**Six-axis arc welding robot arm**

**Who needs it**
- Builders of welding cells, who bolt the arm into their own machines and sell the cell as one product.
- They want it ready to weld: torch, wire feeding and gas on the arm, with only the cabinet and welding source to connect.

**Performance**
- 6 kg payload, torch included, centred up to 150 mm from the wrist centre and 80 mm off the tool axis
- 1,445 mm reach, base axis to wrist centre
- Speeds: first three axes 200°/s, next two 350°/s, last 550°/s
- Base turns at least 300°, the torch at least 360° about the tool axis
- Repeatability ±0.1 mm at the tool face
- 350 A at 60% duty, 1.2 mm wire, shielding gas

**In the cell**
- Torch cable must not catch on work or fixtures.
- A sideways touch of 40 N at the torch tip stops the robot; the torch then returns to its place.
- A replacement arm goes into the same position.
- The arm holds its pose when power fails, and keeps its axis positions when switched off.
- Spatter, smoke and dust; wrist to IP54

**Limits and interfaces**
- At most 170 kg, feeder and torch included
- Base with connectors, plugs out, on a 400 × 550 mm pedestal
- Four M16 bolts on a 300 mm square
- Tool face: four M5 and a 5 mm dowel on a 76 mm circle, round a 50 mm pilot
- Customer's cabinet: 200 V three-phase, 3,132 W of motors

**Volume and making**
- 5,000 a year
- We machine, cut gears, paint and assemble. Regional suppliers offer moulding, forging, all common casting methods, sheet metal, extrusion, springs, electronics and plating.

**Design reasoning**

**What the reach and payload ask of each axis**

The reach splits into a shoulder 160 mm ahead of the base axis, a 615 mm lower arm, and a forearm 640 mm long that stands 200 mm above the elbow axis: 160 + 615 + √(640² + 200²) = 1,445.5 mm.

The worst case for J2 is the arm stretched level. The payload gives 6 × 9.81 × 1.43 = 84 N m. With the arm's own estimated weight the total is about 440 N m. J3 sees about 115 N m. J5 carries 6 × 9.81 × 0.15 = 8.8 N m plus about 1 N m of wrist, and J6 carries 6 × 9.81 × 0.08 = 4.7 N m. J4 also lifts the forearm, whose weight lies to one side, so I allow about 17 N m there.

**Keeping the torch cable out of the way**

An outside cable is the simple choice. At 24 mm diameter and a bend of six diameters, its loop stands about 145 mm off the arm, where fixtures catch it, and a full turn of the torch winds it up. I run it through the arm instead. J4 has a 50 mm bore, which also takes two 7 mm motor leads and the 3 mm sensor lead. J6 has a 36 mm bore.

The forearm is then a single beam on the right, with the cable hanging free beside it. A fork would enclose the cable and make it harder to change.

The wire feeder sits behind the elbow, about 1.3 m of wire path from the tip. On the floor it would have to push the wire through about 2.5 m.

**Turning a hollow wrist**

A J6 motor in the wrist would put a 60 mm square body beside the bore. I keep both wrist motors at the forearm's root. J5 has a 36/48 belt into a hollow 50:1 strain wave unit. J6 has a 15/60 belt, a shaft through that unit, a 15/30 bevel pair and a 20/80 spur pair, 32:1 in all. The price is that J5 also turns J6, and the controller must correct it.

J4 has a 50:1 gearhead and a 56/88 spur pair, 78.6:1. Its pinion and the J6 ring gear are split, and their halves are set against each other to leave 0.02 mm of play. The J4 shaft runs in two preloaded angular contact bearings 27 mm apart.

**Main drives without a balancer**

A spring balancer would relieve J2, but it takes room behind the arm. The static load fits a drive without one.

| Axis | Rated torque at the joint | Static load |
|---|---|---|
| J2 | 5.25 × 120 × 0.8 = 504 N m | 440 N m |
| J3 | 1.91 × 125 × 0.8 = 191 N m | 115 N m |
| J4 | 0.35 × 78.6 × 0.72 = 20 N m | 17 N m |
| J5 | 0.35 × 66.7 × 0.72 = 17 N m | 10 N m |
| J6 | 0.35 × 32 × 0.88 = 9.9 N m | 4.7 N m |

J1 uses the J2 drive. The cycloidal reducers are rated at 540 and 245 N m and bring their own main bearings. Every motor has a spring-applied brake and an absolute encoder, backed up by three cells in the base.

At J3, nine M8 screws clamp the aluminium housing through hard washers. At 24 kN each they hold 9 × 24,000 × 0.15 × 0.027 = 875 N m by friction, against a drive peak of 535 N m. Two diamond pins clock the joint and leave centring to the 90 mm pilot.

**Getting the harness past the base and shoulder**

A hollow J1 drive would need its motor offset and another gear stage. I leave the motor on the axis and lay five cables in a U-bend in the ring round the reducer, which is about 65 mm wide. The bend moves half as far as J1 turns.

Two conduits then run up the lower arm under a sheet cover. The 20 mm welding line is clamped outside, with free loops at J2 and J3. The lower arm bows outward, its inner face 106 mm from the centre plane, so that the feeder and its cable loop pass inside it when the elbow folds back.

**Castings where the shape is hollow**

Base and turret are sand-cast iron: J2 does not carry them, and cores form their cable rooms. Lower arm, elbow, forearm and wrist are sand-cast A356, because their weight loads J2. At J2's peak of 1,260 N m the lower arm's mid-section sees about 15 MPa (1,260,000 × 52 / 4.4 million mm⁴), so stiffness governs. Sand moulds suit their deep cores at 5,000 a year; they need 1 to 1.5° of draft and stock on the joint faces.

The thin cast covers are die-cast A380, most with their screws in notches of the sloping sides. Flat plates are laser-cut. Gears and their shafts are turned and hobbed from 42CrMo4, with hardened teeth; the J4 shaft is C45. The feeder's case is moulded in glass-filled polyamide.

**A torch that gives and comes back**

A rigid torch would bend at the first touch. Here a spring seats three pins in three vees, so the torch returns to one place. The spring gives 15 N/mm × 16 mm = 240 N. Lifting a pin takes 240 × 1.5 × 0.0217 = 7.8 N m, or 30 N sideways at the tip, 261 mm ahead, before friction. The switch is held closed, so a broken lead also stops the robot.

The welding current crosses a brass face of 149 mm² inside its chamfers, 350 / 149 = 2.3 A/mm². Sleeves insulate the live core, and a phenolic laminate disc at the tool face is a second barrier.

**Assembly and service**

The order is base, J1 reducer, turret, J2, lower arm, J3, elbow, J4. The wrist and forearm are built on the bench and bolted on with four M8. The remaining covers, the feeder and the torch come last. Motors, reducers, bearings, belts, bevels, wire drive, gas valve and connectors are bought.

The cycloidal reducers and the gear rooms have grease inlets and outlets. Reamed 5 mm holes at the joints take a gauge for the zero; on the elbow's side of J3 it is screwed on instead. Milled faces on the feet, or two 10 mm pin holes in the sole, locate a replacement arm.

**Check against the brief**

- Payload: met for static torque on every axis. Stiffness is to be tested.
- Reach: met, 1,445 mm.
- Speeds: met on J1 (240°/s), J3 (230°/s), J5 (430°/s) and J6 (630°/s). Missed on J2 and J4 at their worst poses. At rated power J2 lifts the stretched arm at 1,100 × 0.8 / 440 = 2 rad/s, about 115°/s, and J4 manages about 265°/s. With less load both motors can turn fast enough for 240 and 430°/s. The amplifiers still hold them to rated power; for the worst poses they must allow J2 440 × 3.49 / 0.8 = 1,920 W and J4 17 × 6.11 / 0.72 = 144 W while a lift lasts; the short-time ratings of motors and cabinet have still to confirm it, and until then the miss stands.
- Travel: met, 340° at the base and 410° at the torch. With J5 at 90° the torch cable bends at about 77 mm, 3.2 diameters where it needs six; a wider path has to be worked out before release. Its life in twist is to be tested.
- Repeatability: to be tested. J4's 0.02 mm of play, at 66 mm radius, becomes 0.025 mm at the tool face but about 0.15 mm at the wire tip with the wrist bent square.
- Welding duty: missed, as the welding line and the torch cable bend too tightly to last; the line's new loops, described below, have to be worked out. Heat, wire feed and gas flow are to be tested.
- Cable out of the way: missed. The torch cable runs inside both bores, but between them it lies open on the beam's left; whether it catches there is to be tested. A removable guard on the forearm must cover that stretch before release; its room for the moving cable, and for the wrist and torch as J5 folds them back, has to be worked out, and it adds to the load of J2 and J3. The welding line still has outside loops at J2, J3 and behind the elbow, and is to get one at J1.
- Touch: not shown. One pin loads the 31.5 mm piston off centre, and friction of 0.15 then makes 30 / (1 − 2 × 0.15 × 21.7 / 31.5) = 38 N sideways, too near 40 N for a guess. It is to be measured, and the spring softened if needed. A push straight along the nozzle takes roughly 80 N before friction. The torch yields 10°, about 45 mm at the tip, which protects it at teaching speed only.
- Replacement position: met by the datum faces and pins.
- Holding the pose and keeping positions: provided on all six axes; brake torque and cell life are to be tested.
- IP54 wrist, and spatter, smoke and dust on the rest: to be tested.
- Ready to weld: torch, feeder and gas valve are on the arm. The wire supply is not in the model; the buyer is to be asked where it stands.
- Mass: met by estimate, 152 kg.
- Pedestal: met, 352 × 465 mm.
- Bolts and tool face: met, four 18 mm holes on a 300 mm square; four M5 and a 5 mm dowel on a 76 mm circle, round a 50 mm pilot.
- Supply: met, 200 V and 2 × 1,100 + 600 + 3 × 110 = 3,130 W.
- Volume: the processes suit 5,000 a year; cost is not worked out.

Four weak spots remain. The welding line bends at about 70 mm radius, 3.5 diameters, with no margin. In the base its two runs lie 103 mm apart, so there it turns at about 52 mm, three diameters of the 17 mm it measures without its sleeve. Flexing can crack its insulation and bare the welding current, so before release its loops must be laid anew at six diameters, 120 mm, and it must pass J1 in such a loop outside, since the ring is too low for one; they will stand further out and must still clear the lower arm. The other four cables turn in the ring at 34 to 48 mm, three to four diameters; thinner leads must be worked out for them. J3's upper end and J4 to J6 have no stop pads and rely on the controller; J3 must get its upper pad, and what an overrun of J4 to J6 does to the cables has to be worked out. A full-speed run into the J1 stop crushes its pads, which must then be changed.

The changes required before release are not in the model yet: it still has the tight bends of the welding line and the other cables, with no loop outside J1, and lacks the forearm guard and J3's upper pad.

design.py (build123d, millimetres) builds the pieces and their assembly, and ends with product, the parts list, where each made piece names the folder of its shop programs. Its other words: bodies: what moves as one, the first standing still; joins: how the copies of a body hold; joints: a tree, each at 0 in the pose drawn; couples: gears, screws, belts and cables; cables: drawn only; order: each copy with the way it comes from, and how far; show: about six seconds of the product at work; stands: false if it is held, hung or bolted down; mounted: what a wall, door or bench holds; along: threaded on before the wire is fixed; in_place: wound, tied or threaded where it sits; yearly: how many are made in a year; spec: the ratings, loads, sizes and flows of such a product; drives: what moves each axis; tools: tool points with their payload; unit: two parts of one bought reducer or screw. Part 1 of 5:

FILE: design.py
"""Six-axis arc welding robot with hollow forearm and wrist, 6 kg payload, 1445 mm reach."""
import math
from bisect import bisect
from collections import namedtuple
from functools import cache
from itertools import accumulate

from build123d import *


# ---------------------------------------------------------------- skeleton
SHOULDER_X, SHOULDER_Z, LOWER_ARM, ELBOW_OFFSET, FOREARM = 160, 430, 615, 200, 640
SWING, LEAN, PITCH, BEND, TWIST = -10, -31.5, 26, 90, 0

LINK = {"base": Location()}  # each link's own frame: x forward, y to the robot's left
LINK["turret"] = Rot(0, 0, SWING)
LINK["lower arm"] = LINK["turret"] * Pos(SHOULDER_X, 0, SHOULDER_Z) * Rot(0, LEAN, 0)
LINK["elbow"] = LINK["lower arm"] * Pos(0, 0, LOWER_ARM) * Rot(0, -PITCH - LEAN, 0)
LINK["forearm"] = LINK["elbow"] * Pos(0, 0, ELBOW_OFFSET)
LINK["wrist"] = LINK["forearm"] * Pos(FOREARM, 0, 0) * Rot(0, BEND, 0)
LINK["flange"] = LINK["wrist"] * Rot(TWIST, 0, 0)

# ---------------------------------------------------------------- shop standards
DRAFT, STOCK, LEAD_IN = 1.5, 2, 0.5
THREAD = {2.5: 0.45, 3: 0.5, 4: 0.7, 5: 0.8, 6: 1, 8: 1.25, 10: 1.5, 12: 1.75, 16: 2}  # ISO coarse pitches
TAP_DRILL = {2.5: 2.05, 3: 2.5, 4: 3.3, 5: 4.2, 6: 5, 8: 6.8, 10: 8.5, 12: 10.2}
CLEARANCE = {2.5: 2.9, 3: 3.4, 4: 4.5, 5: 5.5, 6: 6.6, 8: 9, 10: 11, 16: 18}
COUNTERBORE = {3: 6.5, 4: 8, 5: 10, 6: 11, 8: 15, 10: 18}
HEAD = {2.5: (4.5, 2), 3: (5.5, 2.5), 4: (7, 3), 5: (8.5, 4), 6: (10, 5), 8: (13, 6), 10: (16, 8), 16: (24, 14)}  # ISO 4762: head, key
DRILL_POINT, JIG_POINT = 140, 118  # carbide drills on the machines, HSS in the jigs
TIGHT = 0.02  # it comes off the hole of a pressed dowel (a half or a quarter of it goes onto a wrist bearing's seat), and is added to a dowel's sliding hole


# ---------------------------------------------------------------- planes and patterns
def top(z, x=0, y=0):
    return Plane((x, y, z), (1, 0, 0), (0, 0, 1))


def under(z, x=0, y=0):
    return Plane((x, y, z), (1, 0, 0), (0, 0, -1))


def right(y, x=0, z=0):
    """A face that looks to -y; it is drawn in x and z."""
    return Plane((x, y, z), (1, 0, 0), (0, -1, 0))


def left(y, x=0, z=0):
    """A face that looks to +y; it is drawn in x and -z."""
    return Plane((x, y, z), (1, 0, 0), (0, 1, 0))


def front(x, y=0, z=0):
    """A face that looks to +x; it is drawn in y and z."""
    return Plane((x, y, z), (0, 1, 0), (1, 0, 0))


def rear(x, y=0, z=0):
    """A face that looks to -x; it is drawn in y and -z."""
    return Plane((x, y, z), (0, 1, 0), (-1, 0, 0))


def polar(r, angle):
    return r * math.cos(math.radians(angle)), r * math.sin(math.radians(angle))


def ring(d, count, start=0):
    return [polar(d / 2, start + 360 * k / count) for k in range(count)]


def corners(w, h):
    return [(sx * w / 2, sy * h / 2) for sx, sy in ((1, 1), (-1, 1), (-1, -1), (1, -1))]


def flipped(points):
    """The same pattern as seen from the other side."""
    return [(p[0], -p[1], *p[2:]) for p in points]


# ---------------------------------------------------------------- sketches
def chain(parts):
    """Closes a list of corners (point,) and arcs (start, middle, end) into a face."""
    edges = []
    for this, following in zip(parts, parts[1:] + parts[:1]):
        if len(this) == 3:
            edges.append(Edge.make_three_point_arc(*this))
        if (following[0] - this[-1]).length > 1e-6:
            edges.append(Edge.make_line(this[-1], following[0]))
    face = Face(Wire(edges))
    return face if face.normal_at().Z > 0 else -face


def outline(points, radius=0):
    """A polygon with round corners; a point may carry a radius of its own."""
    spots, parts = [Vector(p[0], p[1]) for p in points], []
    for k, here in enumerate(spots):
        r = points[k][2] if len(points[k]) > 2 else radius
        a, b = (spots[k - 1] - here).normalized(), (spots[(k + 1) % len(spots)] - here).normalized()
        half = math.radians(a.get_angle(b)) / 2
        parts.append((here + a * (r / math.tan(half)), here + (a + b).normalized() * (r / math.sin(half) - r), here + b * (r / math.tan(half))) if r else (here,))
    return chain(parts)


def oblong(u0, u1, v0, v1, radius=0):
    return outline([(u0, v0), (u1, v0), (u1, v1), (u0, v1)], radius)


def wrap(circles, grow=0):
    """The line of a belt laid anticlockwise round circles (u, v, r); it runs behind those with a negative r."""
    circles = [(Vector(u, v), r + grow) for u, v, r in circles]
    normals = [math.degrees(math.atan2((b - a).Y, (b - a).X) - math.acos((ra - rb) / (b - a).length)) for (a, ra), (b, rb) in zip(circles, circles[1:] + circles[:1])]
    parts = []
    for k, (centre, r) in enumerate(circles):
        sweep = (normals[k] - normals[k - 1]) % 360 - 360 * (r < 0)
        parts.append(tuple(centre + Vector(polar(r, normals[k - 1] + sweep * t)) for t in (0, 0.5, 1)))
    return chain(parts)


def notch_plane(rim, k, share, y, wall):
    """The middle of the straight wall after a rim's circle k, that share of the way along: x runs into the depth, z out of the wall."""
    (a, ra), (b, rb) = ((Vector(u, v), r) for u, v, r in (rim[k], rim[(k + 1) % len(rim)]))
    out = Vector(polar(1, math.degrees(math.atan2((b - a).Y, (b - a).X) - math.acos((ra - rb) / (b - a).length))))
    middle = a + (b - a) * share + out * (ra + (rb - ra) * share - wall / 2)
    return Plane((middle.X, y, middle.Y), (0, 1, 0), (out.X, 0, out.Y))


def disc(d, u=0, v=0):
    return Face(Wire.make_circle(d / 2, top(0, u, v)))


# ---------------------------------------------------------------- solids
def prism(plane, face, height, draft=0, edge=0):
    """The face raised from the plane (lowered, if height is negative), narrowing by draft, with its far edge rounded."""
    way = plane.z_dir * height
    start = plane * (face if height > 0 else -face)
    solid = Solid.extrude_taper(start, way, draft) if draft else Solid.extrude(start, way)
    if edge:
        solid = solid.fillet(edge, max(solid.faces(), key=lambda f: f.center().dot(way)).edges())
    return solid


def parted(plane, face, above, below, edges=(0, 0), draft=DRAFT):
    """A cast block: it narrows both ways from its parting plane."""
    return prism(plane, face, above, draft, edges[0]).fuse(prism(plane, face, -below, draft, edges[1]))


def turned(profile, plane=Plane.XY):
    """A profile of (radius, height) revolved about the plane's normal."""
    return plane * Solid.revolve(Plane.XZ * outline(profile), 360, Axis.Z)


def rod(plane, d, z0, z1, u=0, v=0):
    return plane * Solid.make_cylinder(d / 2, z1 - z0, top(z0, u, v))


def puck(plane, r, z0, z1, edges=(0, 0), draft=DRAFT):
    """A cast disc whose axis lies in the parting, the plane's XZ: its ends lean in from there by the draft."""
    lean = 2 * r * math.tan(math.radians(draft))
    body = (rod(Plane.XY, 2 * r, z0 - 1, z1 + 1) & prism(front(-2 * r), outline([(0, z0), (2 * r, z0 + lean), (2 * r, z1 - lean), (0, z1), (-2 * r, z1 - lean), (-2 * r, z0 + lean)]), 4 * r)).solid()
    for radius, side in zip(edges, (-1, 1)):
        if radius:
            body = body.fillet(radius, [e for e in body.edges().filter_by(GeomType.ELLIPSE) if side * (2 * e.center().Z - z0 - z1) > 0])
    return plane * body


def blend(part, radius):
    """Fillets the seam that the last feature made."""
    fillet(part.edges(Select.NEW), radius)


# ---------------------------------------------------------------- lofted bodies
def section_of(x, y0, y1, half, n):
    """The outline across X at x: y0 to y1 wide, half high each way, of fullness n. Both halves lean in from the parting by the draft."""
    y, width, edges = (y0 + y1) / 2, (y1 - y0) / 2, []
    lean = min(math.tan(math.radians(DRAFT)) * half, 0.6 * width)
    turns = [k * math.pi / 400 for k in range(401)]
    rise = [abs(math.sin(t)) ** (2 / n) if 0 < k < 400 else 0 for k, t in enumerate(turns)]
    for high in (half, -half):
        fine = [Vector(x, y + (width - lean * r) * math.copysign(abs(math.cos(t)) ** (2 / n), math.cos(t)), high * r) for t, r in zip(turns, rise)]
        run = [0, *accumulate((b - a).length for a, b in zip(fine, fine[1:]))]
        spots = [(bisect(run, s := run[-1] * k / 16) - 1, s) for k in range(1, 16)]
        points = [fine[0], *(fine[i] + (fine[i + 1] - fine[i]) * ((s - run[i]) / (run[i + 1] - run[i])) for i, s in spots), fine[-1]]
        ways = [Vector(0, -lean, way * high).normalized() * (run[-1] / 16) for way in (1, -1)]
        edges.append(Edge.make_spline(points, ways, parameters=list(range(17)), scale=False))
    return Wire(edges)


def even(rows, count):
    """Rows at even steps, on curves that pass through the given ones and never overshoot them."""
    steps = [b[0] - a[0] for a, b in zip(rows, rows[1:])]
    rates = [[(v - u) / h for u, v in zip(a, b)] for a, b, h in zip(rows, rows[1:], steps)]
    slopes = [rates[0], *([2 * p * q / (p + q) if p * q > 0 else 0 for p, q in zip(a, b)] for a, b in zip(rates, rates[1:])), rates[-1]]
    for i in range(count):
        x = rows[0][0] + i * sum(steps) / (count - 1)
        k = min(bisect([r[0] for r in rows], x), len(steps)) - 1
        t, h = (x - rows[k][0]) / steps[k], steps[k]
        yield [(1 + 2 * t) * (1 - t) ** 2 * a + t * (1 - t) ** 2 * h * p + t * t * (3 - 2 * t) * b + t * t * (t - 1) * h * q for a, b, p, q in zip(rows[k], rows[k + 1], slopes[k], slopes[k + 1])]


def lofted(plane, rows, count=26):
    """A smooth solid along the plane's X through rows of (x, y0, y1, half height, fullness)."""
    return Solid.make_loft([plane * section_of(*row) for row in even(rows, count)])


# ---------------------------------------------------------------- machined features
# Each is cut from the piece that is being built, and noted in MACHINED for its program. Depths run into the plane.
Cut = namedtuple("Cut", "kind name plane points sizes")
MACHINED = []


def cut(kind, name, plane, points, tool, **sizes):
    MACHINED.append(Cut(kind, name, plane, points, sizes))
    add([tool.moved(plane.location * Pos(u, v)) for u, v in points], mode=Mode.SUBTRACT)


def point_of(d, angle=DRILL_POINT):
    return d / 2 / math.tan(math.radians(angle / 2))


def mill_flat(name, plane, region=None, height=6):
    """Takes off all that stands above the plane, or only inside the region."""
    cut("flat", name, plane, [(0, 0)], prism(Plane.XY, region or disc(2000), height), region=region, height=height)


def bore(name, plane, *steps, at=((0, 0),), lead=LEAD_IN, fit=(), above=0):
    """A stepped bore of (diameter, depth), widest first; the diameters in fit are H7 and have a lead-in."""
    profile, z = [(0, above)], 0
    for d, depth in steps:
        profile += [(d / 2 + lead, z), (d / 2, z - lead)] if d in fit else [(d / 2, z or above)]
        profile.append((d / 2, z := -depth))
    cut("bore", name, plane, list(at), turned([*profile, (0, z)]), steps=steps, lead=lead, fit=fit, above=above)


def drill(name, plane, points, d, depth, above=0, ream=False, point=DRILL_POINT):
    tool = turned([(0, above), (d / 2, above), (d / 2, -depth), (0, -depth - point_of(d, point))])
    cut("drill", name, plane, points, tool, d=d, depth=depth, above=above, ream=ream)


def spot_face(name, plane, points, d, height):
    cut("spot", name, plane, points, rod(Plane.XY, d, 0, height), d=d, height=height)


def tap(name, plane, points, d, depth, above=0, floor=None):
    core, floor = TAP_DRILL[d], floor or depth + 2 * THREAD[d]
    tool = turned([(0, above), (d / 2, above), (d / 2, -depth), (core / 2, -depth), (core / 2, -floor), (0, -floor - point_of(core))])
    cut("tap", name, plane, points, tool, d=d, depth=depth, core=core, floor=floor, above=above)


def vees(name, plane, angles, r0, r1, depth):
    """Radial grooves with flanks at 45 degrees."""
    groove = prism(front(r0), outline([(0, -depth), (depth, 0), (-depth, 0)]), r1 - r0)
    cut("vee", name, plane, [(0, 0)], Compound([groove.rotate(Axis.Z, a) for a in angles]), angles=angles, r0=r0, r1=r1, depth=depth)


def gauge_hole(plane):
    """One on either side of a joint: at the axis's zero they lie in line, and the two pins of the bridge gauge go in"""
    drill("zero gauge", plane, [(0, 0)], 5, 6, above=1.5, ream=True, point=JIG_POINT)


def radial(axis, r, angle, z):
    """A face that looks away from the plane's normal, at that radius, angle and height."""
    return Plane(axis.location * Rot(0, 0, angle) * front(r, 0, z).location)


def lathe_work(outside, inside=(), chamfer=LEAD_IN, plane=Plane.XY):
    """A turned body. Both lists rise along the axis, in steps of (diameter, from, to) or cones of (diameter, from, to, diameter at to). Outer corners get a lead-in."""
    along = lambda steps: [Vector(d / 2, z) for s in steps for d, z in ((s[0], s[1]), (s[3] if len(s) > 3 else s[0], s[2]))]
    spots = along(outside) + along(inside or [(0, outside[0][1], outside[-1][2])])[::-1]
    spots, profile = [p for p, before in zip(spots, spots[-1:] + spots) if (p - before).length > 1e-6], []
    for before, here, after in zip(spots[-1:] + spots, spots, spots[1:] + spots[:1]):
        a, b = before - here, after - here
        size = min(chamfer, a.length / 3, b.length / 3)
        sharp = here.X > 0 and size > 0.15 and b.normalized().cross(a.normalized()).Z > 0.95
        profile += [here + a.normalized() * size, here + b.normalized() * size] if sharp else [here]
    profile = [(p.X, p.Y) for p in profile]
    MACHINED.append(Cut("turn", "profile", plane, [], {"profile": profile}))
    return turned(profile, plane)


class Screws(namedtuple("Screws", "name link plane points d length grip washer", defaults=(0,))):
    """A set of cap screws: their heads bear on the plane, in the link's frame, and they clamp a thickness of grip, of which washer is the washer's."""

    def seat(self, frame):
        return Plane(frame.inverse() * self.plane.location)

    def holes(self, frame=Location(), sunk=0, spot=None):
        """The clearance holes, in a piece that stands at frame on the link."""
        seat = self.seat(frame).offset(-self.washer)
        if sunk:
            spot_face(self.name, seat, self.points, spot or COUNTERBORE[self.d], sunk + self.washer)
        drill(self.name, seat, self.points, CLEARANCE[self.d], self.grip - self.washer + 0.5)

    def threads(self, frame=Location()):
        tap(self.name, self.seat(frame).offset(-self.grip), self.points, self.d, self.length - self.grip + 2 * THREAD[self.d])

    def copies(self):
        return spread(self.link, self.plane, self.points, cap_screw(self.d, self.length))

    def washers(self, bore_d, outside, thick):
        return spread(self.link, self.plane.offset(-thick), self.points, make_washer(bore_d, outside, thick))


class Port(namedtuple("Port", "link plane d depth sunk tapped", defaults=(4, 0))):
    """A grease way with a flush plug; for the change, a nipple or a drain hose takes the plug's place"""

    def hole(self):
        if self.sunk:
            drill("grease port", self.plane, [(0, 0)], self.d + 4, 0, above=self.sunk, point=JIG_POINT)
        tap("grease port", self.plane, [(0, 0)], self.d, self.tapped or self.d + 2, floor=self.depth)

    def plug(self):
        return LINK[self.link] * self.plane.location * set_screw(self.d, self.d)


def spread(link, plane, points, piece):
    return [LINK[link] * plane.location * Pos(u, v) * piece for u, v in points]


# ---------------------------------------------------------------- covers and gears
class Cover(namedtuple("Cover", "plane rim depth slope screws wall edge stock", defaults=(3, 4, 1.2))):
    """A thin cast or moulded cover that stands on the plane. Its rim wraps circles, and each screw sits in a notch of its sloping side."""

    def notches(self, grow):
        line = wrap(self.rim).outer_wire()
        for u, v in self.screws.points:
            way = (line.closest_points(Vertex(u, v, 0))[0] - Vector(u, v)).normalized() * 20
            r = HEAD[self.screws.d][0] / 2 + 1 + grow
            yield -wrap([(u, v, r), (u + way.X, v + way.Y, r + 8)])

    def outside(self):
        lip, reach = self.screws.grip, self.depth + 2
        body = prism(self.plane.offset(-self.stock), wrap(self.rim), self.depth + self.stock, self.slope, self.edge)
        return body.cut(*(self.widening(n, lip, reach, 0.6) for n in self.notches(0)))

    def room(self):
        wall = self.wall / math.cos(math.radians(self.slope))
        body = prism(self.plane.offset(-self.stock), wrap(self.rim, -wall), self.depth + self.stock - self.wall, self.slope, max(self.edge - self.wall, 1))
        return body.cut(*(self.widening(n, -self.stock - 1, self.depth + 2) for n in self.notches(self.wall)))

    def widening(self, face, z0, z1, edge=0):
        slack = (z1 - z0) * math.tan(math.radians(DRAFT))
        return prism(self.plane.offset(z1), Face((-face).outer_wire().offset_2d(slack)), z0 - z1, DRAFT, edge)

    def finish(self):
        """Faces the rim and drills the screw holes."""
        joint = Plane(self.plane.origin, self.plane.x_dir, -self.plane.z_dir)
        mill_flat("joint face", joint, height=3)
        drill("screw holes", joint, flipped(self.screws.points), CLEARANCE[self.screws.d], self.screws.grip + 0.5)


def on_rim(rim, inset, *places):
    """The nearest points, in whole tenths, on the line that runs inset inside a rim."""
    line = wrap(rim, -inset).outer_wire()
    return [(round(p.X, 1), round(p.Y, 1)) for p in (line.closest_points(Vertex(u, v, 0))[0] for u, v in places)]


def spur_outline(module, teeth, backlash):
    """Involute teeth of 20 degrees; a tooth stands on the X axis."""
    pitch = module * teeth / 2
    base, root, tip = pitch * math.cos(math.radians(20)), pitch - 1.25 * module, pitch + module
    involute = lambda r: math.tan(a := math.acos(min(base / r, 1))) - a
    half = lambda r: math.degrees((math.pi * module / 2 - backlash) / 2 / pitch + involute(pitch) - involute(r))
    foot, parts = max(base, root + 0.35 * module), []
    for k in range(teeth):
        at = lambda r, a: Vector(polar(r, 360 * k / teeth + a))
        toe = half(foot) + math.degrees(0.3 * module / root)
        flank = [(r, half(r)) for r in (foot, (foot + tip) / 2, tip)]
        parts += [(at(root, -toe),), tuple(at(r, -a) for r, a in flank), tuple(at(r, a) for r, a in flank[::-1]), (at(root, toe),)]
    return chain(parts)


THINNED, MESH_PLAY = 0.08, 0.02  # what hobbing takes off a spur tooth; what is left in a mesh once its split gear is set


def take_up(module, teeth):
    """In degrees: how far each half of a split gear stands off the middle of the play, the two to opposite sides."""
    return math.degrees((2 * THINNED - MESH_PLAY) / module / teeth)


def hob(module, teeth, z0, z1, backlash=THINNED):
    MACHINED.append(Cut("hob", "teeth", Plane.XY, [], dict(module=module, teeth=teeth, z0=z0, z1=z1, backlash=backlash)))
    gaps = Face(disc(module * (teeth + 4)).outer_wire(), [spur_outline(module, teeth, backlash).outer_wire()])
    add(prism(top(z0), gaps, z1 - z0), mode=Mode.SUBTRACT)


# ================================================================ bought drives
# AC servo motors, each with brake and absolute encoder: flange square, pilot, bolt circle and screw; lengths from the flange face; shaft, key and the thread in its end; height of the socket
Servo = namedtuple("Servo", "square pilot circle screw flange stator brake encoder encoder_d shaft_d shaft key end_thread socket")
MAIN_MOTOR = Servo(130, 110, 145, 8, 12, 102, 135, 157, 72, 22, 50, 6, 6, 16)
ELBOW_MOTOR = Servo(80, 70, 90, 6, 8, 104, 117, 130, 74, 14, 38, 5, 5, 14)
WRIST_MOTOR = Servo(60, 50, 70, 4, 6, 46, 66, 78, 48, 8, 25, 0, 0, 7)
MOTOR_PILOT, PLUG, END_THREAD = 3, 14, 17

# Cycloidal reducers with their own main bearings. Heights count from the face of the case that is screwed down
Reducer = namedtuple("Reducer", "case_d circle holes hole pilot_d body_d carrier_d spigot flange body carrier web screw screw_circle seal motor ratio dowels")
MAIN_REDUCER = Reducer(174, 154, ring(154, 32), 6, 126, 136, 108, 26, 22, 34, 39, 24, 10, 84, (32, 47, 7), MAIN_MOTOR, 120, [])
ELBOW_REDUCER = Reducer(136, 123, ring(123, 12, 15), 5.5, 108, 110, 90, 22, 20, 30, 34, 26, 8, 54, (22, 35, 7), ELBOW_MOTOR, 125, [polar(38, a) for a in (0, 120)])
CARRIER_SCREWS = [120 * k + a for k in range(3) for a in (-36, 0, 36)]  # three groups, between the crankshafts
CARRIER_DOWEL, CARRIER_WASHER = (8, 10), (8.4, 15, 1.6)  # at J3, whose web is of aluminium: the dowels' shank, and the hard washers
DOWEL_HEAD = (7.94, 9, 2)  # the diamond head that slides into the carrier: diameter, length, width of its lands
PLAY = 0.03  # comes off every pilot and sliding seat


def motor_holes(motor):
    return ring(motor.circle, 4, 45)


def motor_outline(motor):
    """The square body, with a flute at each corner for the screw and its key."""
    flute = HEAD[motor.screw][0] / 2 + 2
    with BuildSketch() as sketch:
        Rectangle(motor.square, motor.square)
        with PolarLocations(motor.circle / 2 + 20 - flute, 4, 45):
            SlotOverall(40, 2 * flute, mode=Mode.SUBTRACT)
        Circle(motor.circle / 2 + flute * 0.6, mode=Mode.INTERSECT)
    return sketch.face()


def make_stator(motor):
    with BuildPart() as part:
        with BuildSketch():
            Rectangle(motor.square, motor.square)
            Circle(motor.circle / 2 + 1.25 * motor.screw, mode=Mode.INTERSECT)
            with Locations(*motor_holes(motor)):
                Circle(CLEARANCE[motor.screw] / 2, mode=Mode.SUBTRACT)
        extrude(amount=motor.flange)
        extrude(top(motor.flange) * motor_outline(motor), motor.stator - motor.flange)
        add(rod(Plane.XY, motor.pilot - PLAY, -MOTOR_PILOT, 0))
        add([rod(Plane.XY, motor.shaft_d + 0.04, -MOTOR_PILOT, motor.stator), rod(Plane.XY, motor.square / 2 + 1, motor.flange, motor.stator - 5)], mode=Mode.SUBTRACT)
    return part.part


def socket_outline(motor, inset=0):
    """With one corner cut off as its key."""
    u, v0, v1 = motor.square / 8 - inset, motor.square / 2 + inset, motor.square / 2 + motor.socket - inset
    return outline([(-u, v0), (u, v0), (u, v1 - 2), (u - 2, v1), (-u, v1)])


def make_brake(motor):
    """The rear housing with the spring-applied brake, and the socket for power, brake and encoder."""
    middle = (motor.stator + motor.brake) / 2
    with BuildPart() as part:
        extrude(top(motor.stator) * motor_outline(motor), motor.brake - motor.stator)
        extrude(top(motor.stator) * socket_outline(motor), motor.brake - motor.stator - 1)
        extrude(top(motor.stator) * socket_outline(motor, 1.2), 8, mode=Mode.SUBTRACT)
        add([rod(Plane.XY, motor.shaft_d + 1, motor.stator, motor.brake), rod(Plane.XY, 0.6 * motor.square + 1, middle - 2, middle + 2)], mode=Mode.SUBTRACT)
    return part.part


def make_plug(motor):
    with BuildPart() as part:
        extrude(top(motor.stator - PLUG) * socket_outline(motor, 0.3), PLUG)
        extrude(top(motor.stator) * socket_outline(motor, 1.2), 7.5)
    return part.part


def make_encoder(motor):
    with BuildPart() as part:
        add(turned([(0, motor.brake), (motor.encoder_d / 2, motor.brake), (motor.encoder_d / 2, motor.encoder, 3), (0, motor.encoder)]))
        add(rod(Plane.XY, motor.encoder_d - 12, motor.brake, motor.encoder - 4), mode=Mode.SUBTRACT)
    return part.part


def make_rotor(motor):
    """Shaft, magnets, brake disc and code disc; the end has a parallel key and a thread, or a flat."""
    middle, r = (motor.stator + motor.brake) / 2, motor.shaft_d / 2
    with BuildPart() as part:
        add(turned([(0, -motor.shaft), (r - 0.5, -motor.shaft), (r, 0.5 - motor.shaft), (r, motor.brake + 5), (0, motor.brake + 5)]))
        add([rod(Plane.XY, d, z0, z1) for d, z0, z1 in ((motor.square / 2, motor.flange + 0.1, motor.stator - 5.1), (0.6 * motor.square, middle - 1.5, middle + 1.5), (motor.encoder_d - 16, motor.brake + 4, motor.brake + 5))])
        if motor.key:
            add(prism(top(2 - motor.shaft), oblong(0, r + 0.4 * motor.key, -motor.key / 2, motor.key / 2), motor.shaft / 2))
            add(rod(Plane.XY, motor.end_thread, -motor.shaft, END_THREAD - motor.shaft), mode=Mode.SUBTRACT)
        else:
            add(prism(top(-motor.shaft), oblong(r - 0.5, r + 1, -r, r), motor.shaft - 5), mode=Mode.SUBTRACT)
    return part.part


def make_case(unit):
    """The ring with its needle pins, the outer races, and a guard over the spur wheels with holes for the grease."""
    with BuildPart() as part:
        add(lathe_work([(unit.pilot_d - PLAY, -unit.spigot, 0), (unit.case_d, 0, unit.flange), (unit.body_d, unit.flange, unit.body)],
                       [(13, -unit.spigot, 1.5 - unit.spigot), (unit.carrier_d + 0.06, 1.5 - unit.spigot, -8), (unit.carrier_d - 8, -8, 16), (unit.carrier_d + 0.06, 16, unit.body)]))
        with BuildSketch(top(-7)):
            with PolarLocations(unit.carrier_d / 2 - 3.6, 40):
                Circle(2)
        extrude(amount=22)
        add([rod(Plane.XY, unit.hole, 0, unit.flange, *p) for p in unit.holes], mode=Mode.SUBTRACT)
        add([rod(Plane.XY, 20, -unit.spigot, 1.5 - unit.spigot, *p) for p in ring(unit.carrier_d - 36, 6)], mode=Mode.SUBTRACT)
    return part.part


def make_carrier(unit):
    """Both flanges with the inner races, the two cycloid discs between them, and three crankshafts with their spur wheels. The grease comes in round the input gear."""
    d, low = unit.carrier_d, 2 - unit.spigot
    with BuildPart() as part:
        add(lathe_work([(d, low, -8.1), (d - 26, -8.1, -6), (d - 12, -6, 3), (d - 26, 3, 5), (d - 12, 5, 14), (d - 26, 14, 16.1), (d - PLAY, 16.1, unit.carrier)],
                       [(d - 14, low, low + 9), (unit.seal[0] + 7, low + 9, unit.carrier)]))
        add([rod(Plane.XY, d / 2 - 16, low + 1, low + 9.5, *p) for p in ring(d / 2 + 1, 3, 60)])
        add([rod(Plane.XY, unit.screw, unit.carrier - 18, unit.carrier, *polar(unit.screw_circle / 2, a)) for a in CARRIER_SCREWS], mode=Mode.SUBTRACT)
        for p in unit.dowels:
            add(rod(Plane.XY, CARRIER_DOWEL[0], unit.carrier - CARRIER_DOWEL[1], unit.carrier, *p), mode=Mode.SUBTRACT)
    return part.part


def make_input_gear(unit):
    """The pinion, with a keyed sleeve for the motor's shaft on which the lip seal runs. A screw through it draws it onto the shaft's end."""
    motor, low, face = unit.motor, 2 - unit.spigot, unit.carrier + unit.web
    with BuildPart() as part:
        add(lathe_work([(16, low + 1, low + 10), (unit.seal[0], low + 10, face - MOTOR_PILOT - 0.5)], [(CLEARANCE[motor.end_thread], low + 1, face - motor.shaft), (motor.shaft_d + 0.01, face - motor.shaft, face - MOTOR_PILOT - 0.5)]))
        add(prism(top(face - motor.shaft), oblong(0, motor.shaft_d / 2 + 0.45 * motor.key, -motor.key / 2, motor.key / 2), motor.shaft), mode=Mode.SUBTRACT)
    return part.part


def carrier_screws(name, link, at, unit, length, washer=0):
    """at: the plane of the motor's flange face. The heads lie sunk under the motor's pilot."""
    sunk = MOTOR_PILOT + 2 + unit.screw
    return Screws(name, link, at.offset(-sunk), [polar(unit.screw_circle / 2, a) for a in CARRIER_SCREWS], unit.screw, length, unit.web - sunk, washer)


def draw_screw(name, link, at, unit, length):
    """It holds the input gear on the motor's shaft; at: the plane of the motor's flange face."""
    end = unit.web + unit.carrier + unit.spigot - 3
    return Screws(name, link, Plane(at.offset(-end).origin, at.x_dir, -at.z_dir), [(0, 0)], unit.motor.end_thread, length, end - unit.motor.shaft)


def grease_inlet(link, at, unit, r):
    """Through the web from its rear, between two groups of screws, into the bore behind the motor's seal."""
    return Port(link, radial(at, r, 180, 7 - unit.web), 10, r - unit.seal[1] / 2 + 5)


def reducer_well(name, at, unit):
    """The case's pilot, with room under it for the grease and for the draw screw's head."""
    bore(name, at, (unit.pilot_d, unit.spigot + 2), (32, unit.spigot + 5), fit=[unit.pilot_d], lead=1)


def motor_screws(name, link, at, motor, length):
    return Screws(name, link, at.offset(motor.flange), motor_holes(motor), motor.screw, length, motor.flange)


def motor_seat(name, at, unit, carrier, motor):
    """Pilot, seal seat and holes on the motor's side of a web."""
    bore(name, at, (unit.motor.pilot, MOTOR_PILOT + 1), (unit.seal[1], MOTOR_PILOT + 1 + unit.seal[2]), (unit.seal[1] - 6, unit.web + 1), fit=[unit.motor.pilot, unit.seal[1]])
    carrier.holes(sunk=unit.screw + 1.5)
    motor.threads()


def make_lip_seal(shaft, outer, width):
    """A radial shaft seal; it stands on z = 0, with its dust lip there. Its open side, with the sealing lip, looks to +z and faces the grease."""
    a, b = shaft / 2, outer / 2
    return turned([(a, 0), (b - 0.4, 0), (b, 0.6), (b, width - 0.6), (b - 0.4, width), (b - 1.5, width), (b - 1.5, 1.5), (a + 2, 1.5), (a + 2, width - 1.5), (a, width - 2.5), (a + 0.8, 1.5), (a, 0.6)])


def make_bearing(size, outer):
    """One ring of a sealed bearing of (bore, outside, width); the outer one is drawn with the room of the balls or rollers."""
    d, big, width = size
    split = round(d + 0.32 * (big - d), 1)
    return lathe_work([(big, 0, width)], [(split + 0.1, 0, width)], 0.3) if outer else lathe_work([(split, 0, width)], [(d, 0, width)], 0.15)


# ---------------------------------------------------------------- small standard parts
# Screws are class 12.9, and all are set with thread locker; joint faces that close a grease room, and those of the side cover and the motor cover, get liquid gasket
CLINCH_HOLE, STANDOFF_HOLE = 6.4, 4.2  # for a self-clinching nut M5 and standoff M3
M5_WASHER, M5_NUT, INSULATING_BUSH = (5.3, 10, 1), 4.7, (8, 10, 12, 2)  # the nut's height; the bush's shank and flange, each as diameter and length


@cache
def cap_screw(d, length):
    """ISO 4762."""
    head, key = HEAD[d]
    tip = min(0.12 * d, 0.6)
    with BuildPart() as part:
        add(turned([(0, -length), (d / 2 - tip, -length), (d / 2, tip - length), (d / 2, 0), (head / 2, 0), (head / 2, 0.9 * d), (head / 2 - 0.09 * d, d), (0, d)]))
        with BuildSketch(top(d)):
            RegularPolygon(key / 2, 6, major_radius=False)
        extrude(amount=-0.55 * d, mode=Mode.SUBTRACT)
    return part.part


@cache
def set_screw(d, length):
    """ISO 4026."""
    with BuildPart() as part:
        add(turned([(0, -length), (0.38 * d, -length), (d / 2, 0.12 * d - length), (d / 2, 0), (0, 0)]))
        with BuildSketch():
            RegularPolygon(d / 4, 6, major_radius=False)
        extrude(amount=-0.45 * d, mode=Mode.SUBTRACT)
    return part.part


def make_dowel(d, length):
    """ISO 2338."""
    return lathe_work([(d, 0, length)], chamfer=0.1 * d)


def make_diamond_pin():
    """Its shank stands on z = 0. The head is relieved toward +x and -x, where the carrier's pilot locates, so that it only clocks the carrier and takes torque"""
    (d, length), (head_d, head, land), slope = CARRIER_DOWEL, DOWEL_HEAD, math.tan(math.radians(30))
    waist = land / 2 + slope * math.sqrt(head_d ** 2 - land ** 2) / 2
    diamond = outline([(waist, 0), (0, waist / slope), (-waist, 0), (0, -waist / slope)])
    with BuildPart() as part:
        add(lathe_work([(head_d, -head, 0), (d, 0, length)], chamfer=0.1 * d))
        add(prism(top(-head), Face(disc(2 * d).outer_wire(), [diamond.outer_wire()]), head), mode=Mode.SUBTRACT)
    return part.part


def make_washer(bore_d, outside, thick):
    return lathe_work([(outside, 0, thick)], [(bore_d, 0, thick)], 0)


def make_nut():
    """ISO 4032, M5."""
    with BuildPart() as part:
        with BuildSketch():
            RegularPolygon(4, 6, major_radius=False)
            Circle(2.5, mode=Mode.SUBTRACT)
        extrude(amount=M5_NUT)
        add(turned([(0, 0), (4, 0), (4.9, 0.5), (4.9, M5_NUT - 0.5), (4, M5_NUT), (0, M5_NUT)]), mode=Mode.INTERSECT)
    return part.part


def make_insulating_bush():
    """It lines the hole of an M5 screw; its flange stands on z = 0."""
    d, length, flange_d, thick = INSULATING_BUSH
    return lathe_work([(d, -length, 0), (flange_d, 0, thick)], [(M5_WASHER[0], -length, thick)], 0.2)


def make_clinch_nut():
    return lathe_work([(CLINCH_HOLE, -0.9, 0), (8.7, 0, 2)], [(5, -0.9, 2)], 0)


def make_buffer(d, height, stud, length):
    """A urethane stop pad bonded to a steel stud; it stands on z = 0. Drawn as one solid"""
    return turned([(0, -length), (stud / 2, -length), (stud / 2, 0), (d / 2, 0), (d / 2 - 0.5, height, 3), (0, height)])


def make_bush(hole, cable_d, length, flange):
    """A slit rubber bush, laid round the cables once their plugs are through the hole, and pushed in; its flange, of (overhang, height), stands on z = 0."""
    return lathe_work([(hole + 0.5, -length, 0), (hole + 2 * flange[0], 0, flange[1])], [(cable_d, -length, flange[1])])


# ================================================================ base
ANCHOR_SQUARE, FOOT_Z, FOOT_REACH = 300, 22, 174  # four 18 mm holes on a 300 mm square, for M16
DATUM, DATUM_PADS = 176, [(0, 139), (0, -139), (90, 139), (90, -139), (270, 139), (270, -139)]  # milled faces on the feet, which the cell's stops locate: the way each looks, and how far aside it lies
LOCATING_HOLES = [(0, 140), (0, -140)]  # or two 10 mm pins in the sole do
DRUM_R, DRUM_WALL, DRUM_Z, FLOOR_Z = 168, 9, 139, 14
BOX_X, BOX_Y, BOX_Z, BOX_WALL, BOX_MIDDLE = -268, 120, 130, 8, 72
HATCH_X, HATCH_Y, HATCH_Z = (-262, -186), 98, 161
PEDESTAL_R, PEDESTAL_Z = 89, 54
DRAIN_HOLES = ring(246, 4, 45)  # they also take the screws that hold the casting on the mill
# The J1 stop: a dog, keyed into the turret, meets a lug between drum and hatch. Its pads take a slow touch. At full speed they are crushed and then changed;
# the arm springs, and its 440 J load dog and lug with about 65 kN: 310 MPa of shear in the dog's neck, 100 in the lug
J1_STOP, DOG_NOSE, DOG_HALF, J1_PAD, LUG_Z = 171, (169, 181), 15, 3, 141
J1_OUTLET = Port("base", Plane((-86, 0, 30), (0, 1, 0), (-polar(1, 15)[0], 0, polar(1, 15)[1])), 10, 32, 6)  # reached through the rear box
J1_GAUGE = polar(174, 160)  # at zero a pin drops through the turret's rim into the base
EARTH_HOLES = [(-235, 65), (-235, 95)]  # two M6 in the side of the rear box, for the earth straps of the cell

ANCHORS = Screws("Anchor bolt", "base", top(FOOT_Z + 3), corners(ANCHOR_SQUARE, ANCHOR_SQUARE), 16, FOOT_Z + 3, FOOT_Z + 3)
J1_CASE = Screws("J1 case screw", "base", under(18), ring(MAIN_REDUCER.circle, 16, 11.25), 6, 50, PEDESTAL_Z - 18)
CONNECTOR_PLATE, BATTERY_COVER = 3, 2  # sheet thicknesses
PLATE_SCREWS = Screws("Connector plate screw", "base", rear(BOX_X - CONNECTOR_PLATE, 0, BOX_MIDDLE), [*corners(212, 94), (0, 47), (0, -47)], 5, 12, CONNECTOR_PLATE)
HATCH_SCREWS = Screws("Battery cover screw", "base", top(HATCH_Z + BATTERY_COVER, sum(HATCH_X) / 2), corners(58, 178), 5, 12, BATTERY_COVER)
EARTH_SCREW = Screws("Earth screw", "base", top(FLOOR_Z + BOX_WALL + 1, -226, 62), [(0, 0)], 5, 8, 1)  # in the floor of the rear box, under the hatch
SOCKETS, SOCKET_THREAD = [(y, 0) for y in (-72, -24, 24, 72)], 32  # welding current and gas; wrist and application; J1 and J2; J3 and J4
POWER_CONTACTS, SIGNAL_CONTACTS = [(12, 8, 2), (23, 20, 1)], [(6, 5, 1), (12, 11, 1), (18, 17, 1), (24, 22, 1)]  # 8 + 20 poles, and 55
BOARD, BOARD_HOLES, BOARD_PLUG_Y, STANDOFF = (46, 150, 1.6), corners(36, 140), -50, 8  # battery board
CELL_Y, CELL_PEGS = (-16, 18, 52), 16.95  # three holders for 3.6 V cells of size 2/3 A (ER17335), each on two pegs
BOARD_SCREWS = Screws("Battery board screw", "base", under(HATCH_Z + BATTERY_COVER - STANDOFF - BOARD[2], sum(HATCH_X) / 2), BOARD_HOLES, 3, 6, BOARD[2])


@cache
def base_body():
    """The outside as cast; it parts at the underside of the rear box."""
    foot = [(148, 62, 30), (FOOT_REACH, 122, 10), (FOOT_REACH, 154, 4), (154, FOOT_REACH, 4), (122, FOOT_REACH, 10), (62, 148, 30)]
    feet = outline([(*tuple(Vector(u, v).rotate(Axis.Z, 90 * k))[:2], r) for k in range(4) for u, v, r in foot])
    box = [(BOX_X - 5, -BOX_Y, 9), (-116, -BOX_Y, 30), (-80, -145, 12), (-70, -BOX_Y, 10)]
    cove = turned([(DRUM_R - 4, FOOT_Z), (DRUM_R + 12, FOOT_Z), (DRUM_R + 12, FOOT_Z + 1.2), (DRUM_R - 0.5, FOOT_Z + 1.8, 7), (DRUM_R - 1.5, FOOT_Z + 16), (DRUM_R - 4, FOOT_Z + 16)])
    slant = math.radians(180 - J1_STOP)
    lug = [(-x, x * math.tan(slant) - (DOG_HALF + J1_PAD) / math.cos(slant)) for x in (DRUM_R - 8, 2 - HATCH_X[1])]
    with BuildPart() as part:
        add(turned([(0, -3), (DRUM_R - 0.5, -3), (DRUM_R, FLOOR_Z), (DRUM_R - 2.5, DRUM_Z, 3), (0, DRUM_Z)]))
        add(prism(top(FLOOR_Z), outline(box + flipped(box)[::-1]), BOX_Z - FLOOR_Z + 1, 1.1, 6))
        add(prism(top(BOX_Z - 8), oblong(*HATCH_X, -HATCH_Y, HATCH_Y, 9), HATCH_Z + STOCK - BOX_Z + 8, DRAFT))
        add(parted(top(FLOOR_Z), feet, FOOT_Z - FLOOR_Z + 1.5, FLOOR_Z + 3, (2, 0)))
        add(cove & prism(top(FOOT_Z), Face(feet.outer_wire().offset_2d(-2.5)), 20, 8))
        add([Rot(0, 0, a) * parted(top(FLOOR_Z), oblong(FOOT_REACH - 8, DATUM + STOCK, v - 13, v + 13, 1.5), FOOT_Z - FLOOR_Z, FLOOR_Z + 3) for a, v in DATUM_PADS])
        add(Rot(0, 0, -18) * parted(top(FLOOR_Z), oblong(DRUM_R - 5, DRUM_R + 2, -24, 24, 2), 21, FLOOR_Z + 3, (1.2, 0)))  # for the rating plate
        add(prism(top(BOX_Z - 2), outline(lug + flipped(lug)[::-1]), LUG_Z - BOX_Z + 2, DRAFT))
        add([prism(top(-3, *p), disc(30), 9, 8, 2) for p in DRAIN_HOLES], mode=Mode.SUBTRACT)
    return part.part


def base_trough():
    """The ring that the harness turns in, and the well of the reducer"""
    inner, well, seat = DRUM_R - DRUM_WALL, MAIN_REDUCER.pilot_d / 2, PEDESTAL_Z + 3
    return turned([(0, FLOOR_Z), (well - 4, FLOOR_Z, 8), (well - 2.5, seat, 2), (PEDESTAL_R - 1.5, seat, 2), (PEDESTAL_R, FLOOR_Z, 6), (inner - 5, FLOOR_Z, 8), (inner - 2, DRUM_Z + 1), (0, DRUM_Z + 1)])


def base_room():
    """The inside of the rear box, open to the rear, to the hatch and to the drum"""
    y, z0, z1 = BOX_Y - BOX_WALL - 2, FLOOR_Z + BOX_WALL, BOX_Z - BOX_WALL - 4
    with BuildPart() as part:
        add(prism(top(z0), oblong(BOX_X + 14, -110, -y, y, 10), z1 - z0, edge=6))
        add(rod(Plane.XY, 2 * DRUM_R, 0, BOX_Z), mode=Mode.SUBTRACT)
        add(prism(front(BOX_X - 6), oblong(-96, 96, 36, 108, 10), 30))
        add(prism(front(-180), oblong(-56, 56, 36, 104, 12), 42))
        add(prism(top(z1 - 10), oblong(HATCH_X[0] + 12, HATCH_X[1] - 12, -80, 80, 5), HATCH_Z - z1 + 13))
    return part.part


def make_base():
    with BuildPart() as part:
        add(base_body())
        add([base_trough(), base_room()], mode=Mode.SUBTRACT)
        mill_flat("sole", under(0))
        for a, v in DATUM_PADS:
            mill_flat("datum faces", under(FOOT_Z + 1), Rot(0, 0, -a) * oblong(DATUM, DATUM + 21, -v - 26, 26 - v, 10.1), FOOT_Z + 4)
        drill("locating holes", under(0), LOCATING_HOLES, 10, 9, ream=True)
        drill("drain holes", under(0), DRAIN_HOLES, 8, FLOOR_Z + 1)
        J1_CASE.holes(sunk=18)
        mill_flat("battery hatch", top(HATCH_Z))
        mill_flat("reducer seat", top(PEDESTAL_Z), disc(2 * PEDESTAL_R + 10))
        bore("reducer pilot", top(PEDESTAL_Z), (MAIN_REDUCER.pilot_d, MAIN_REDUCER.spigot + 2), fit=[MAIN_REDUCER.pilot_d], lead=1)
        spot_face("anchor holes", top(FOOT_Z), ANCHORS.points, 33, 3)
        drill("anchor holes", top(FOOT_Z), ANCHORS.points, CLEARANCE[16], FOOT_Z + 0.5)
        HATCH_SCREWS.threads()
        gauge_hole(top(BOX_Z + 1, *J1_GAUGE))
        J1_OUTLET.hole()
        mill_flat("connector face", rear(BOX_X))
        PLATE_SCREWS.threads()
        tap("earth terminals", right(-BOX_Y), EARTH_HOLES, 6, 13)
        tap(EARTH_SCREW.name, EARTH_SCREW.plane.offset(-EARTH_SCREW.grip), EARTH_SCREW.points, 5, BOX_WALL + 2)
    return part.part


def make_connector_plate():
    """Plated, not painted, so that the sockets' shells and the base's bare face earth it. Built flat, with its outer face up"""
    with BuildPart() as part:
        with BuildSketch():
            RectangleRounded(228, 110, 8)
            with Locations(*SOCKETS):
                Circle(SOCKET_THREAD / 2 + 0.2, mode=Mode.SUBTRACT)
            with Locations(*PLATE_SCREWS.points):
                Circle(CLEARANCE[5] / 2, mode=Mode.SUBTRACT)
        extrude(amount=CONNECTOR_PLATE)
    return part.part


def make_socket(*contacts):
    """A round panel connector with a key, held by its nut; the plate's outer face is z = 0. contacts: rings of (circle, count, pin)."""
    with BuildPart() as part:
        add(lathe_work([(30, -26, -14), (SOCKET_THREAD, -14, 0), (40, 0, 4), (34, 4, 18)], [(26, -26, -10), (0, -10, 4), (29, 4, 18)]))
        add(prism(top(4), oblong(13.3, 15, -1.5, 1.5), 12))
        add([rod(Plane.XY, pin, 3, 14, *p) for circle, count, pin in contacts for p in ring(circle, count, 180 / count)])
    return part.part


def make_welding_socket():
    """An insulated panel socket for the welding cable, with the gas passage through its contact."""
    return lathe_work([(26, -26, -14), (SOCKET_THREAD, -14, 0), (40, 0, 4), (34, 4, 18)], [(22, -26, -10), (5, -10, -2), (13, -2, 18)])


def make_ring_terminal():
    """Its barrel points to -y."""
    with BuildPart() as part:
        add(prism(Plane.XY, wrap([(0, 0, 5), (0, -9, 2.5)]), EARTH_SCREW.grip))
        add(rod(right(-8, 0, 2.6), 5, 0, 9))
        add(rod(Plane.XY, 5.3, 0, EARTH_SCREW.grip), mode=Mode.SUBTRACT)
    return part.part


def make_socket_nut():
    with BuildPart() as part:
        with BuildSketch():
            RegularPolygon(19, 6, major_radius=False, rotation=30)
            Circle(SOCKET_THREAD / 2, mode=Mode.SUBTRACT)
        extrude(amount=6)
    return part.part


def make_battery_cover():
    with BuildPart() as part:
        with BuildSketch():
            RectangleRounded(HATCH_X[1] - HATCH_X[0] - 2, 2 * HATCH_Y - 2, 8)
            with Locations(*HATCH_SCREWS.points):
                Circle(CLEARANCE[5] / 2, mode=Mode.SUBTRACT)
            with Locations(*BOARD_HOLES):
                Circle(STANDOFF_HOLE / 2, mode=Mode.SUBTRACT)
        extrude(amount=BATTERY_COVER)
    return part.part


def make_battery_board():
    with BuildPart() as part:
        with BuildSketch():
            RectangleRounded(*BOARD[:2], 3)
            with Locations(*BOARD_HOLES, *((s * CELL_PEGS / 2, y) for s in (-1, 1) for y in CELL_Y)):
                Circle(1.6, mode=Mode.SUBTRACT)
        extrude(amount=BOARD[2])
    return part.part


# ================================================================ turret, with the motors of J1 and J2
TURRET_R, TURRET_Z, DISC_TOP = 181, 143, 166
TOWER_R, TOWER_Z, WELL_R = 98, 282, 85
GUIDE_Y = -140  # the face of the cable guide
GUIDE = [(-88, 192, 20), (60, 192, 20), (99, 230, 20), (25, 258, 20), (-88, 258, 20)]
PILLAR = [(112, 166, 10), (158, 166, 10), (228, 270, -60), (SHOULDER_X + 8, SHOULDER_Z - 12, 96), (SHOULDER_X, SHOULDER_Z, 92), (42, 305, -60)]
PILLAR_Y = (-30, 58)
J2_SEAT = [(90, 226), (160, 226), (126, 305), (90, 269)]  # of both J2 stops: the forward pad meets its front, and the back pad the rear slope of its ridge
J2_FACE = -48  # y of the joint between lower arm and reducer, at J2 and at J3
LIFTING_HOLES, LIFTING_PAD_Z = [(SHOULDER_X - 8, y) for y in (-12, 12)], SHOULDER_Z + 96  # two M8 for the lifting eye
HARNESS_HOLE = (-72, -98, 52)  # with its bush out, the motors' plugs pass it
HARNESS = {  # the cables that pass J1: diameter, angle in the harness bush; radius of their lane in the drum, heights of its lower and upper run
    "welding": (17, 234, 146, 24, 127), "wrist": (15, 18, 129, 23, 118), "elbow": (12, 90, 114.5, 22, 112),
    "J1": (11, 162, 102, 35, 102), "J2": (11, 306, 102, 23, 114)}
HARNESS_R = 14.5
J2_CABLE_HOLE, CABLE_BUSH = left(PILLAR_Y[1] - 7, 148, 308), (36, 11, 9, (3, 4))  # the hole, which the plug passes; its bush: hole, cable, length, flange
HUB_FLANGE_D, HUB_PILOT_D, HUB_DOWEL = 222, 180, [polar(103, 18)]

HEAD_HOLES = [(SHOULDER_X + x, SHOULDER_Z + 90) for x in (-14, -2, 10)]  # three M4 beside the lifting eye, and one in the head's front, for the user's cable clips

J1_UNIT, J2_UNIT = top(PEDESTAL_Z), left(J2_FACE, SHOULDER_X, SHOULDER_Z)
J1_MOTOR, J2_MOTOR = (unit.offset(MAIN_REDUCER.carrier + MAIN_REDUCER.web) for unit in (J1_UNIT, J2_UNIT))
J1_CARRIER = carrier_screws("J1 carrier screw", "turret", J1_MOTOR, MAIN_REDUCER, 25)
J2_CARRIER = carrier_screws("J2 carrier screw", "turret", J2_MOTOR, MAIN_REDUCER, 25)
J1_MOTOR_SCREWS = motor_screws("J1 motor screw", "turret", J1_MOTOR, MAIN_MOTOR, 25)
J2_MOTOR_SCREWS = motor_screws("J2 motor screw", "turret", J2_MOTOR, MAIN_MOTOR, 25)
J1_DRAW = draw_screw("J1 draw screw", "turret", J1_MOTOR, MAIN_REDUCER, 50)
J2_DRAW = draw_screw("J2 draw screw", "turret", J2_MOTOR, MAIN_REDUCER, 50)
J1_CROSS_WAY = grease_inlet("turret", J1_MOTOR, MAIN_REDUCER, 93.5)  # it stays plugged; the inlet comes down into it beside the motor, under the cap
J1_INLET, J2_INLET = Port("turret", top(J1_MOTOR.origin.Z, -75), 10, MAIN_REDUCER.web - 7, 0), grease_inlet("turret", J2_MOTOR, MAIN_REDUCER, 90)
HUB_SCREWS = Screws("Hub screw", "turret", under(TURRET_Z - 12), ring(206, 10), 8, 25, 12)
DOG_ROOT, DOG_Z = (132, 176, -14, 14, 5.1), (TURRET_Z - 10, TURRET_Z + 10)  # the part of the J1 stop's dog that lies in the turret's pocket
DOG_SCREWS = Screws("Stop dog screw", "turret", under(DOG_Z[1] - 5.5, 150), corners(20, 14), 6, 16, 5.5)
LID_SCREWS = Screws("Motor cap screw", "turret", top(TOWER_Z + 4), [polar(TOWER_R - 7, a) for a in (60, 150, 210, 300)], 5, 14, 4)
GUIDE_SCREWS = Screws("Guide cover screw", "turret", right(GUIDE_Y - 4), on_rim(GUIDE, 7, (-106, 276), (-30, 278), (28, 276), (119, 230), (66, 172), (-106, 174)), 5, 14, 4)
LID = Cover(top(TOWER_Z), [(-0.5, 0, TOWER_R - 0.5), (0.5, 0, TOWER_R - 0.5)], 13, 25, LID_SCREWS, edge=11, stock=1.6)
GUIDE_COVER = Cover(right(GUIDE_Y), GUIDE, 14, 25, GUIDE_SCREWS)
GLAND_THREAD, GUIDE_GLAND, GUIDE_CLAMP = 32, (-72, 241), (24, 220, -46)  # on the cover: where the welding line leaves, and its clamp with its angle
CONDUIT_D, CONDUIT_GRIP, CONDUIT_PITCH, GROMMET = 28, 26.5, 33, (38, 72, 8)  # the notch for two conduits: width, depth; the wall that the grommet straddles
GUIDE_NOTCH = notch_plane(GUIDE, 2, 0.51, GUIDE_Y, GROMMET[2])


def at_parting(distance):
    """How much larger a drafted outline is at the parting than at that distance."""
    return abs(distance) * math.tan(math.radians(DRAFT))


@cache
def turret_body():
    """The outside as cast; it parts on the centre plane."""
    crown = prism(front(0), chain([(Vector(-5, 100),), (Vector(PILLAR_Y[1], 100), Vector(PILLAR_Y[1] - 6, 340), Vector(19, 540)), (Vector(-5, 540),)]), 300)
    cheek = (prism(right(0), wrap(PILLAR), -PILLAR_Y[1] - 2, DRAFT) & crown).solid()
    cheek = cheek.fillet(9, max(cheek.faces(), key=lambda f: f.center().Y * (f.area > 2e4)).edges())
    with BuildPart() as part:
        add(rod(Plane.XY, 2 * TOWER_R, DISC_TOP - 12, TOWER_Z))
        add(parted(right(0), wrap(GUIDE, at_parting(GUIDE_Y)), STOCK - GUIDE_Y, 24, (0, 12)))
        blend(part, 4)
        add(puck(top(0), TURRET_R, TURRET_Z - 5.5, DISC_TOP + 1.5, (0, 5), 1.1))
        add(turned([(TOWER_R - 4, DISC_TOP - 1), (TOWER_R + 12, DISC_TOP - 1), (TOWER_R - 0.2, DISC_TOP - 0.6, 10), (TOWER_R - 1, DISC_TOP + 12), (TOWER_R - 4, DISC_TOP + 12)]))  # the tower's foot
        add(parted(right(0), oblong(-108, 72, DISC_TOP - 12, 200, 6), -GUIDE_Y - 6, 20, (4, 4)))
        add(parted(right(0), oblong(60, 125, DISC_TOP - 6, TOWER_Z - 5, 5), -PILLAR_Y[0] - 2, PILLAR_Y[1] - 8, (4, 4)))  # joins tower and pillar
        add(prism(right(0), wrap(PILLAR), -PILLAR_Y[0], DRAFT, 7).fuse(cheek))
        add(prism(right(0), outline(J2_SEAT, 5), 80, DRAFT, 3))
        add(parted(right(0), outline([(SHOULDER_X - 32, LIFTING_PAD_Z - 16), (SHOULDER_X + 18, LIFTING_PAD_Z - 16), (SHOULDER_X + 10, LIFTING_PAD_Z + 0.6), (SHOULDER_X - 26, LIFTING_PAD_Z + 0.6)], 4), 24, 22, (2, 2)))
        add(prism(J2_MOTOR.offset(60), disc(2 * WELL_R + 4), STOCK - 60, 2, 3), mode=Mode.SUBTRACT)
        add(prism(J2_UNIT.offset(10), disc(MAIN_REDUCER.carrier_d - 5), MAIN_REDUCER.carrier - 13, 3, 3), mode=Mode.SUBTRACT)
    return part.part


def turret_room():
    """One core: the motor's well, the cable guide and the inside of the pillar"""
    with BuildPart() as part:
        add(rod(Plane.XY, 2 * WELL_R, TURRET_Z - 12, TOWER_Z + 1))
        add(parted(right(0), wrap(GUIDE, at_parting(GUIDE_Y) - GROMMET[2]), -GUIDE_Y - 16, 15, (4, 6)))
        add(prism(right(10), oblong(-98, 62, DISC_TOP - 1, 210, 6), -GUIDE_Y - 6, edge=4))
        add(prism(right(GUIDE_Y + 20), wrap(GUIDE, -14), 24))
        add(prism(right(40), outline([(60, DISC_TOP + 1), (158, DISC_TOP + 1), (158, 285), (186, 332), (112, 332), (112, 268), (60, 268)], 9), 60, edge=8))
    return part.part


def conduit_notch(face, notch):
    """The slot for a conduit grommet, milled from the cover's face."""
    across = face.to_local_coords(notch.origin + notch.z_dir) - (middle := face.to_local_coords(notch.origin))
    slot = Pos(middle.X, middle.Y) * Rot(0, 0, math.degrees(math.atan2(across.Y, across.X))) * oblong(-18, 18, -GROMMET[0] / 2, GROMMET[0] / 2, 9.1)
    mill_flat("conduit notch", face.offset(-GROMMET[1]), slot, GROMMET[1] + 3)


def make_turret():
    unit, face = MAIN_REDUCER, right(J2_FACE + MAIN_REDUCER.flange + 2, SHOULDER_X, SHOULDER_Z)
    with BuildPart() as part:
        add(turret_body())
        add(turret_room(), mode=Mode.SUBTRACT)
        mill_flat("underside", under(TURRET_Z), height=7)
        bore("hub pilot", under(TURRET_Z), (HUB_PILOT_D, 6), fit=[HUB_PILOT_D], lead=1)
        bore("harness hole", under(TURRET_Z), (HARNESS_HOLE[2], DISC_TOP - TURRET_Z + 2), at=flipped([HARNESS_HOLE[:2]]))
        mill_flat("dog pocket", under(DOG_Z[1]), Face(oblong(*DOG_ROOT).outer_wire().offset_2d(PLAY / 2)), DOG_Z[1] - TURRET_Z)
        drill("hub dowel", under(TURRET_Z), flipped(HUB_DOWEL), 6 - TIGHT, 9, ream=True)
        drill("J1 gauge", under(TURRET_Z), flipped([J1_GAUGE]), 5, DISC_TOP - TURRET_Z + 2, ream=True)
        HUB_SCREWS.threads()
        DOG_SCREWS.threads()
        LID_SCREWS.threads()
        tap("lifting eye", top(LIFTING_PAD_Z), LIFTING_HOLES, 8, 12, above=1)
        mill_flat("guide face", right(GUIDE_Y), oblong(-130, 140, 168, 300, 11), 4)
        conduit_notch(right(GUIDE_Y), GUIDE_NOTCH)
        GUIDE_SCREWS.threads()
        mill_flat("J2 face", face, (Sketch() + disc(unit.case_d + 8) + oblong(-125, 20, -80, 115, 11) + oblong(-20, 125, 0, 115, 11)).face(), 8)
        bore("J2 reducer seat", face, (unit.body_d + 4, unit.body - unit.flange - 1), (unit.carrier_d, unit.carrier - unit.flange - 2), fit=[unit.carrier_d], lead=1)
        mill_flat("J2 motor face", J2_MOTOR, disc(2 * WELL_R - 2), 5)
        motor_seat("J2 motor seat", J2_MOTOR, unit, J2_CARRIER, J2_MOTOR_SCREWS)
        bore("J2 cable hole", J2_CABLE_HOLE.offset(6), (CABLE_BUSH[0] + 8, 6), (CABLE_BUSH[0], 25))
        tap("clip holes", right(face.origin.Y), HEAD_HOLES, 4, 8)
        tap("clip hole", radial(J2_MOTOR, 108.5, 34, -32), [(0, 0)], 4, 8, above=2)
        gauge_hole(radial(J2_MOTOR, 91.5, 180, -32))
        J2_INLET.hole()
    return part.part


def make_hub():
    """The cup between the J1 carrier and the turret, in which the motor stands"""
    unit, seat = MAIN_REDUCER, J1_MOTOR.origin.Z
    face, pilot = seat - unit.web, seat - MOTOR_PILOT - 1
    with BuildPart() as part:
        add(lathe_work([(190, face - 4, TURRET_Z - HUB_SCREWS.grip), (HUB_FLANGE_D, TURRET_Z - HUB_SCREWS.grip, TURRET_Z), (HUB_PILOT_D - 0.15, TURRET_Z, TURRET_Z + 5)],
                       [(unit.carrier_d, face - 4, face), (unit.seal[1] - 6, face, pilot - unit.seal[2]), (unit.seal[1], pilot - unit.seal[2], pilot), (unit.motor.pilot, pilot, seat), (2 * WELL_R - 2, seat, TURRET_Z + 5)]))
        J1_CARRIER.holes(sunk=unit.screw + 1.5)
        J1_MOTOR_SCREWS.threads()
        drill("turret screws", top(TURRET_Z), flipped(HUB_SCREWS.points), CLEARANCE[8], HUB_SCREWS.grip + 0.5)
        drill("dowel hole", top(TURRET_Z), HUB_DOWEL, 6 + TIGHT, HUB_SCREWS.grip + 1, ream=True)
        mill_flat("harness notch", top(TURRET_Z - HUB_SCREWS.grip), disc(HARNESS_HOLE[2], *HARNESS_HOLE[:2]), HUB_SCREWS.grip)
        J1_CROSS_WAY.hole()
        J1_INLET.hole()
    return part.part


def make_stop_dog():
    """Its nose hangs beside the drum, and its root passes over the drum's rim."""
    x0, (z0, z1) = DOG_ROOT[0] - 1, DOG_Z
    with BuildPart() as part:
        with BuildSketch(top(z0, x0)):
            Rectangle(DOG_NOSE[1] - x0, 2 * DOG_HALF, align=(Align.MIN, Align.CENTER))
        extrude(amount=z1 - z0)
        mill_flat("root", top(TURRET_Z), Face(oblong(x0 - 11, DOG_NOSE[1] + 8, -DOG_HALF - 11, DOG_HALF + 11, 5.1).outer_wire(), [oblong(*DOG_ROOT).outer_wire()]), z1 - TURRET_Z)
        mill_flat("step", under(LUG_Z), oblong(x0 - 8, DOG_NOSE[0], -DOG_HALF - 8, DOG_HALF + 8, 7.1), LUG_Z - z0)
        DOG_SCREWS.holes(sunk=6.5)
    return part.part


def make_j1_pad():
    """It stands on z = 0."""
    return prism(Plane.XY, outline(corners(DOG_NOSE[1] - DOG_NOSE[0], TURRET_Z - DOG_Z[0] - 1)), J1_PAD)


def make_cover(cover):
    with BuildPart() as part:
        add(cover.outside())
        add(cover.room(), mode=Mode.SUBTRACT)
        cover.finish()
    return part.part


def make_motor_cap():
    return make_cover(LID)


# ---------------------------------------------------------------- clamps of the welding line
LINE_D, CLAMP_SHEET, CLAMP_TAB, CLAMP_HOLES = 20, 2, 1.5, [(19, 0), (31, 0)]  # the line runs along the clamp's y
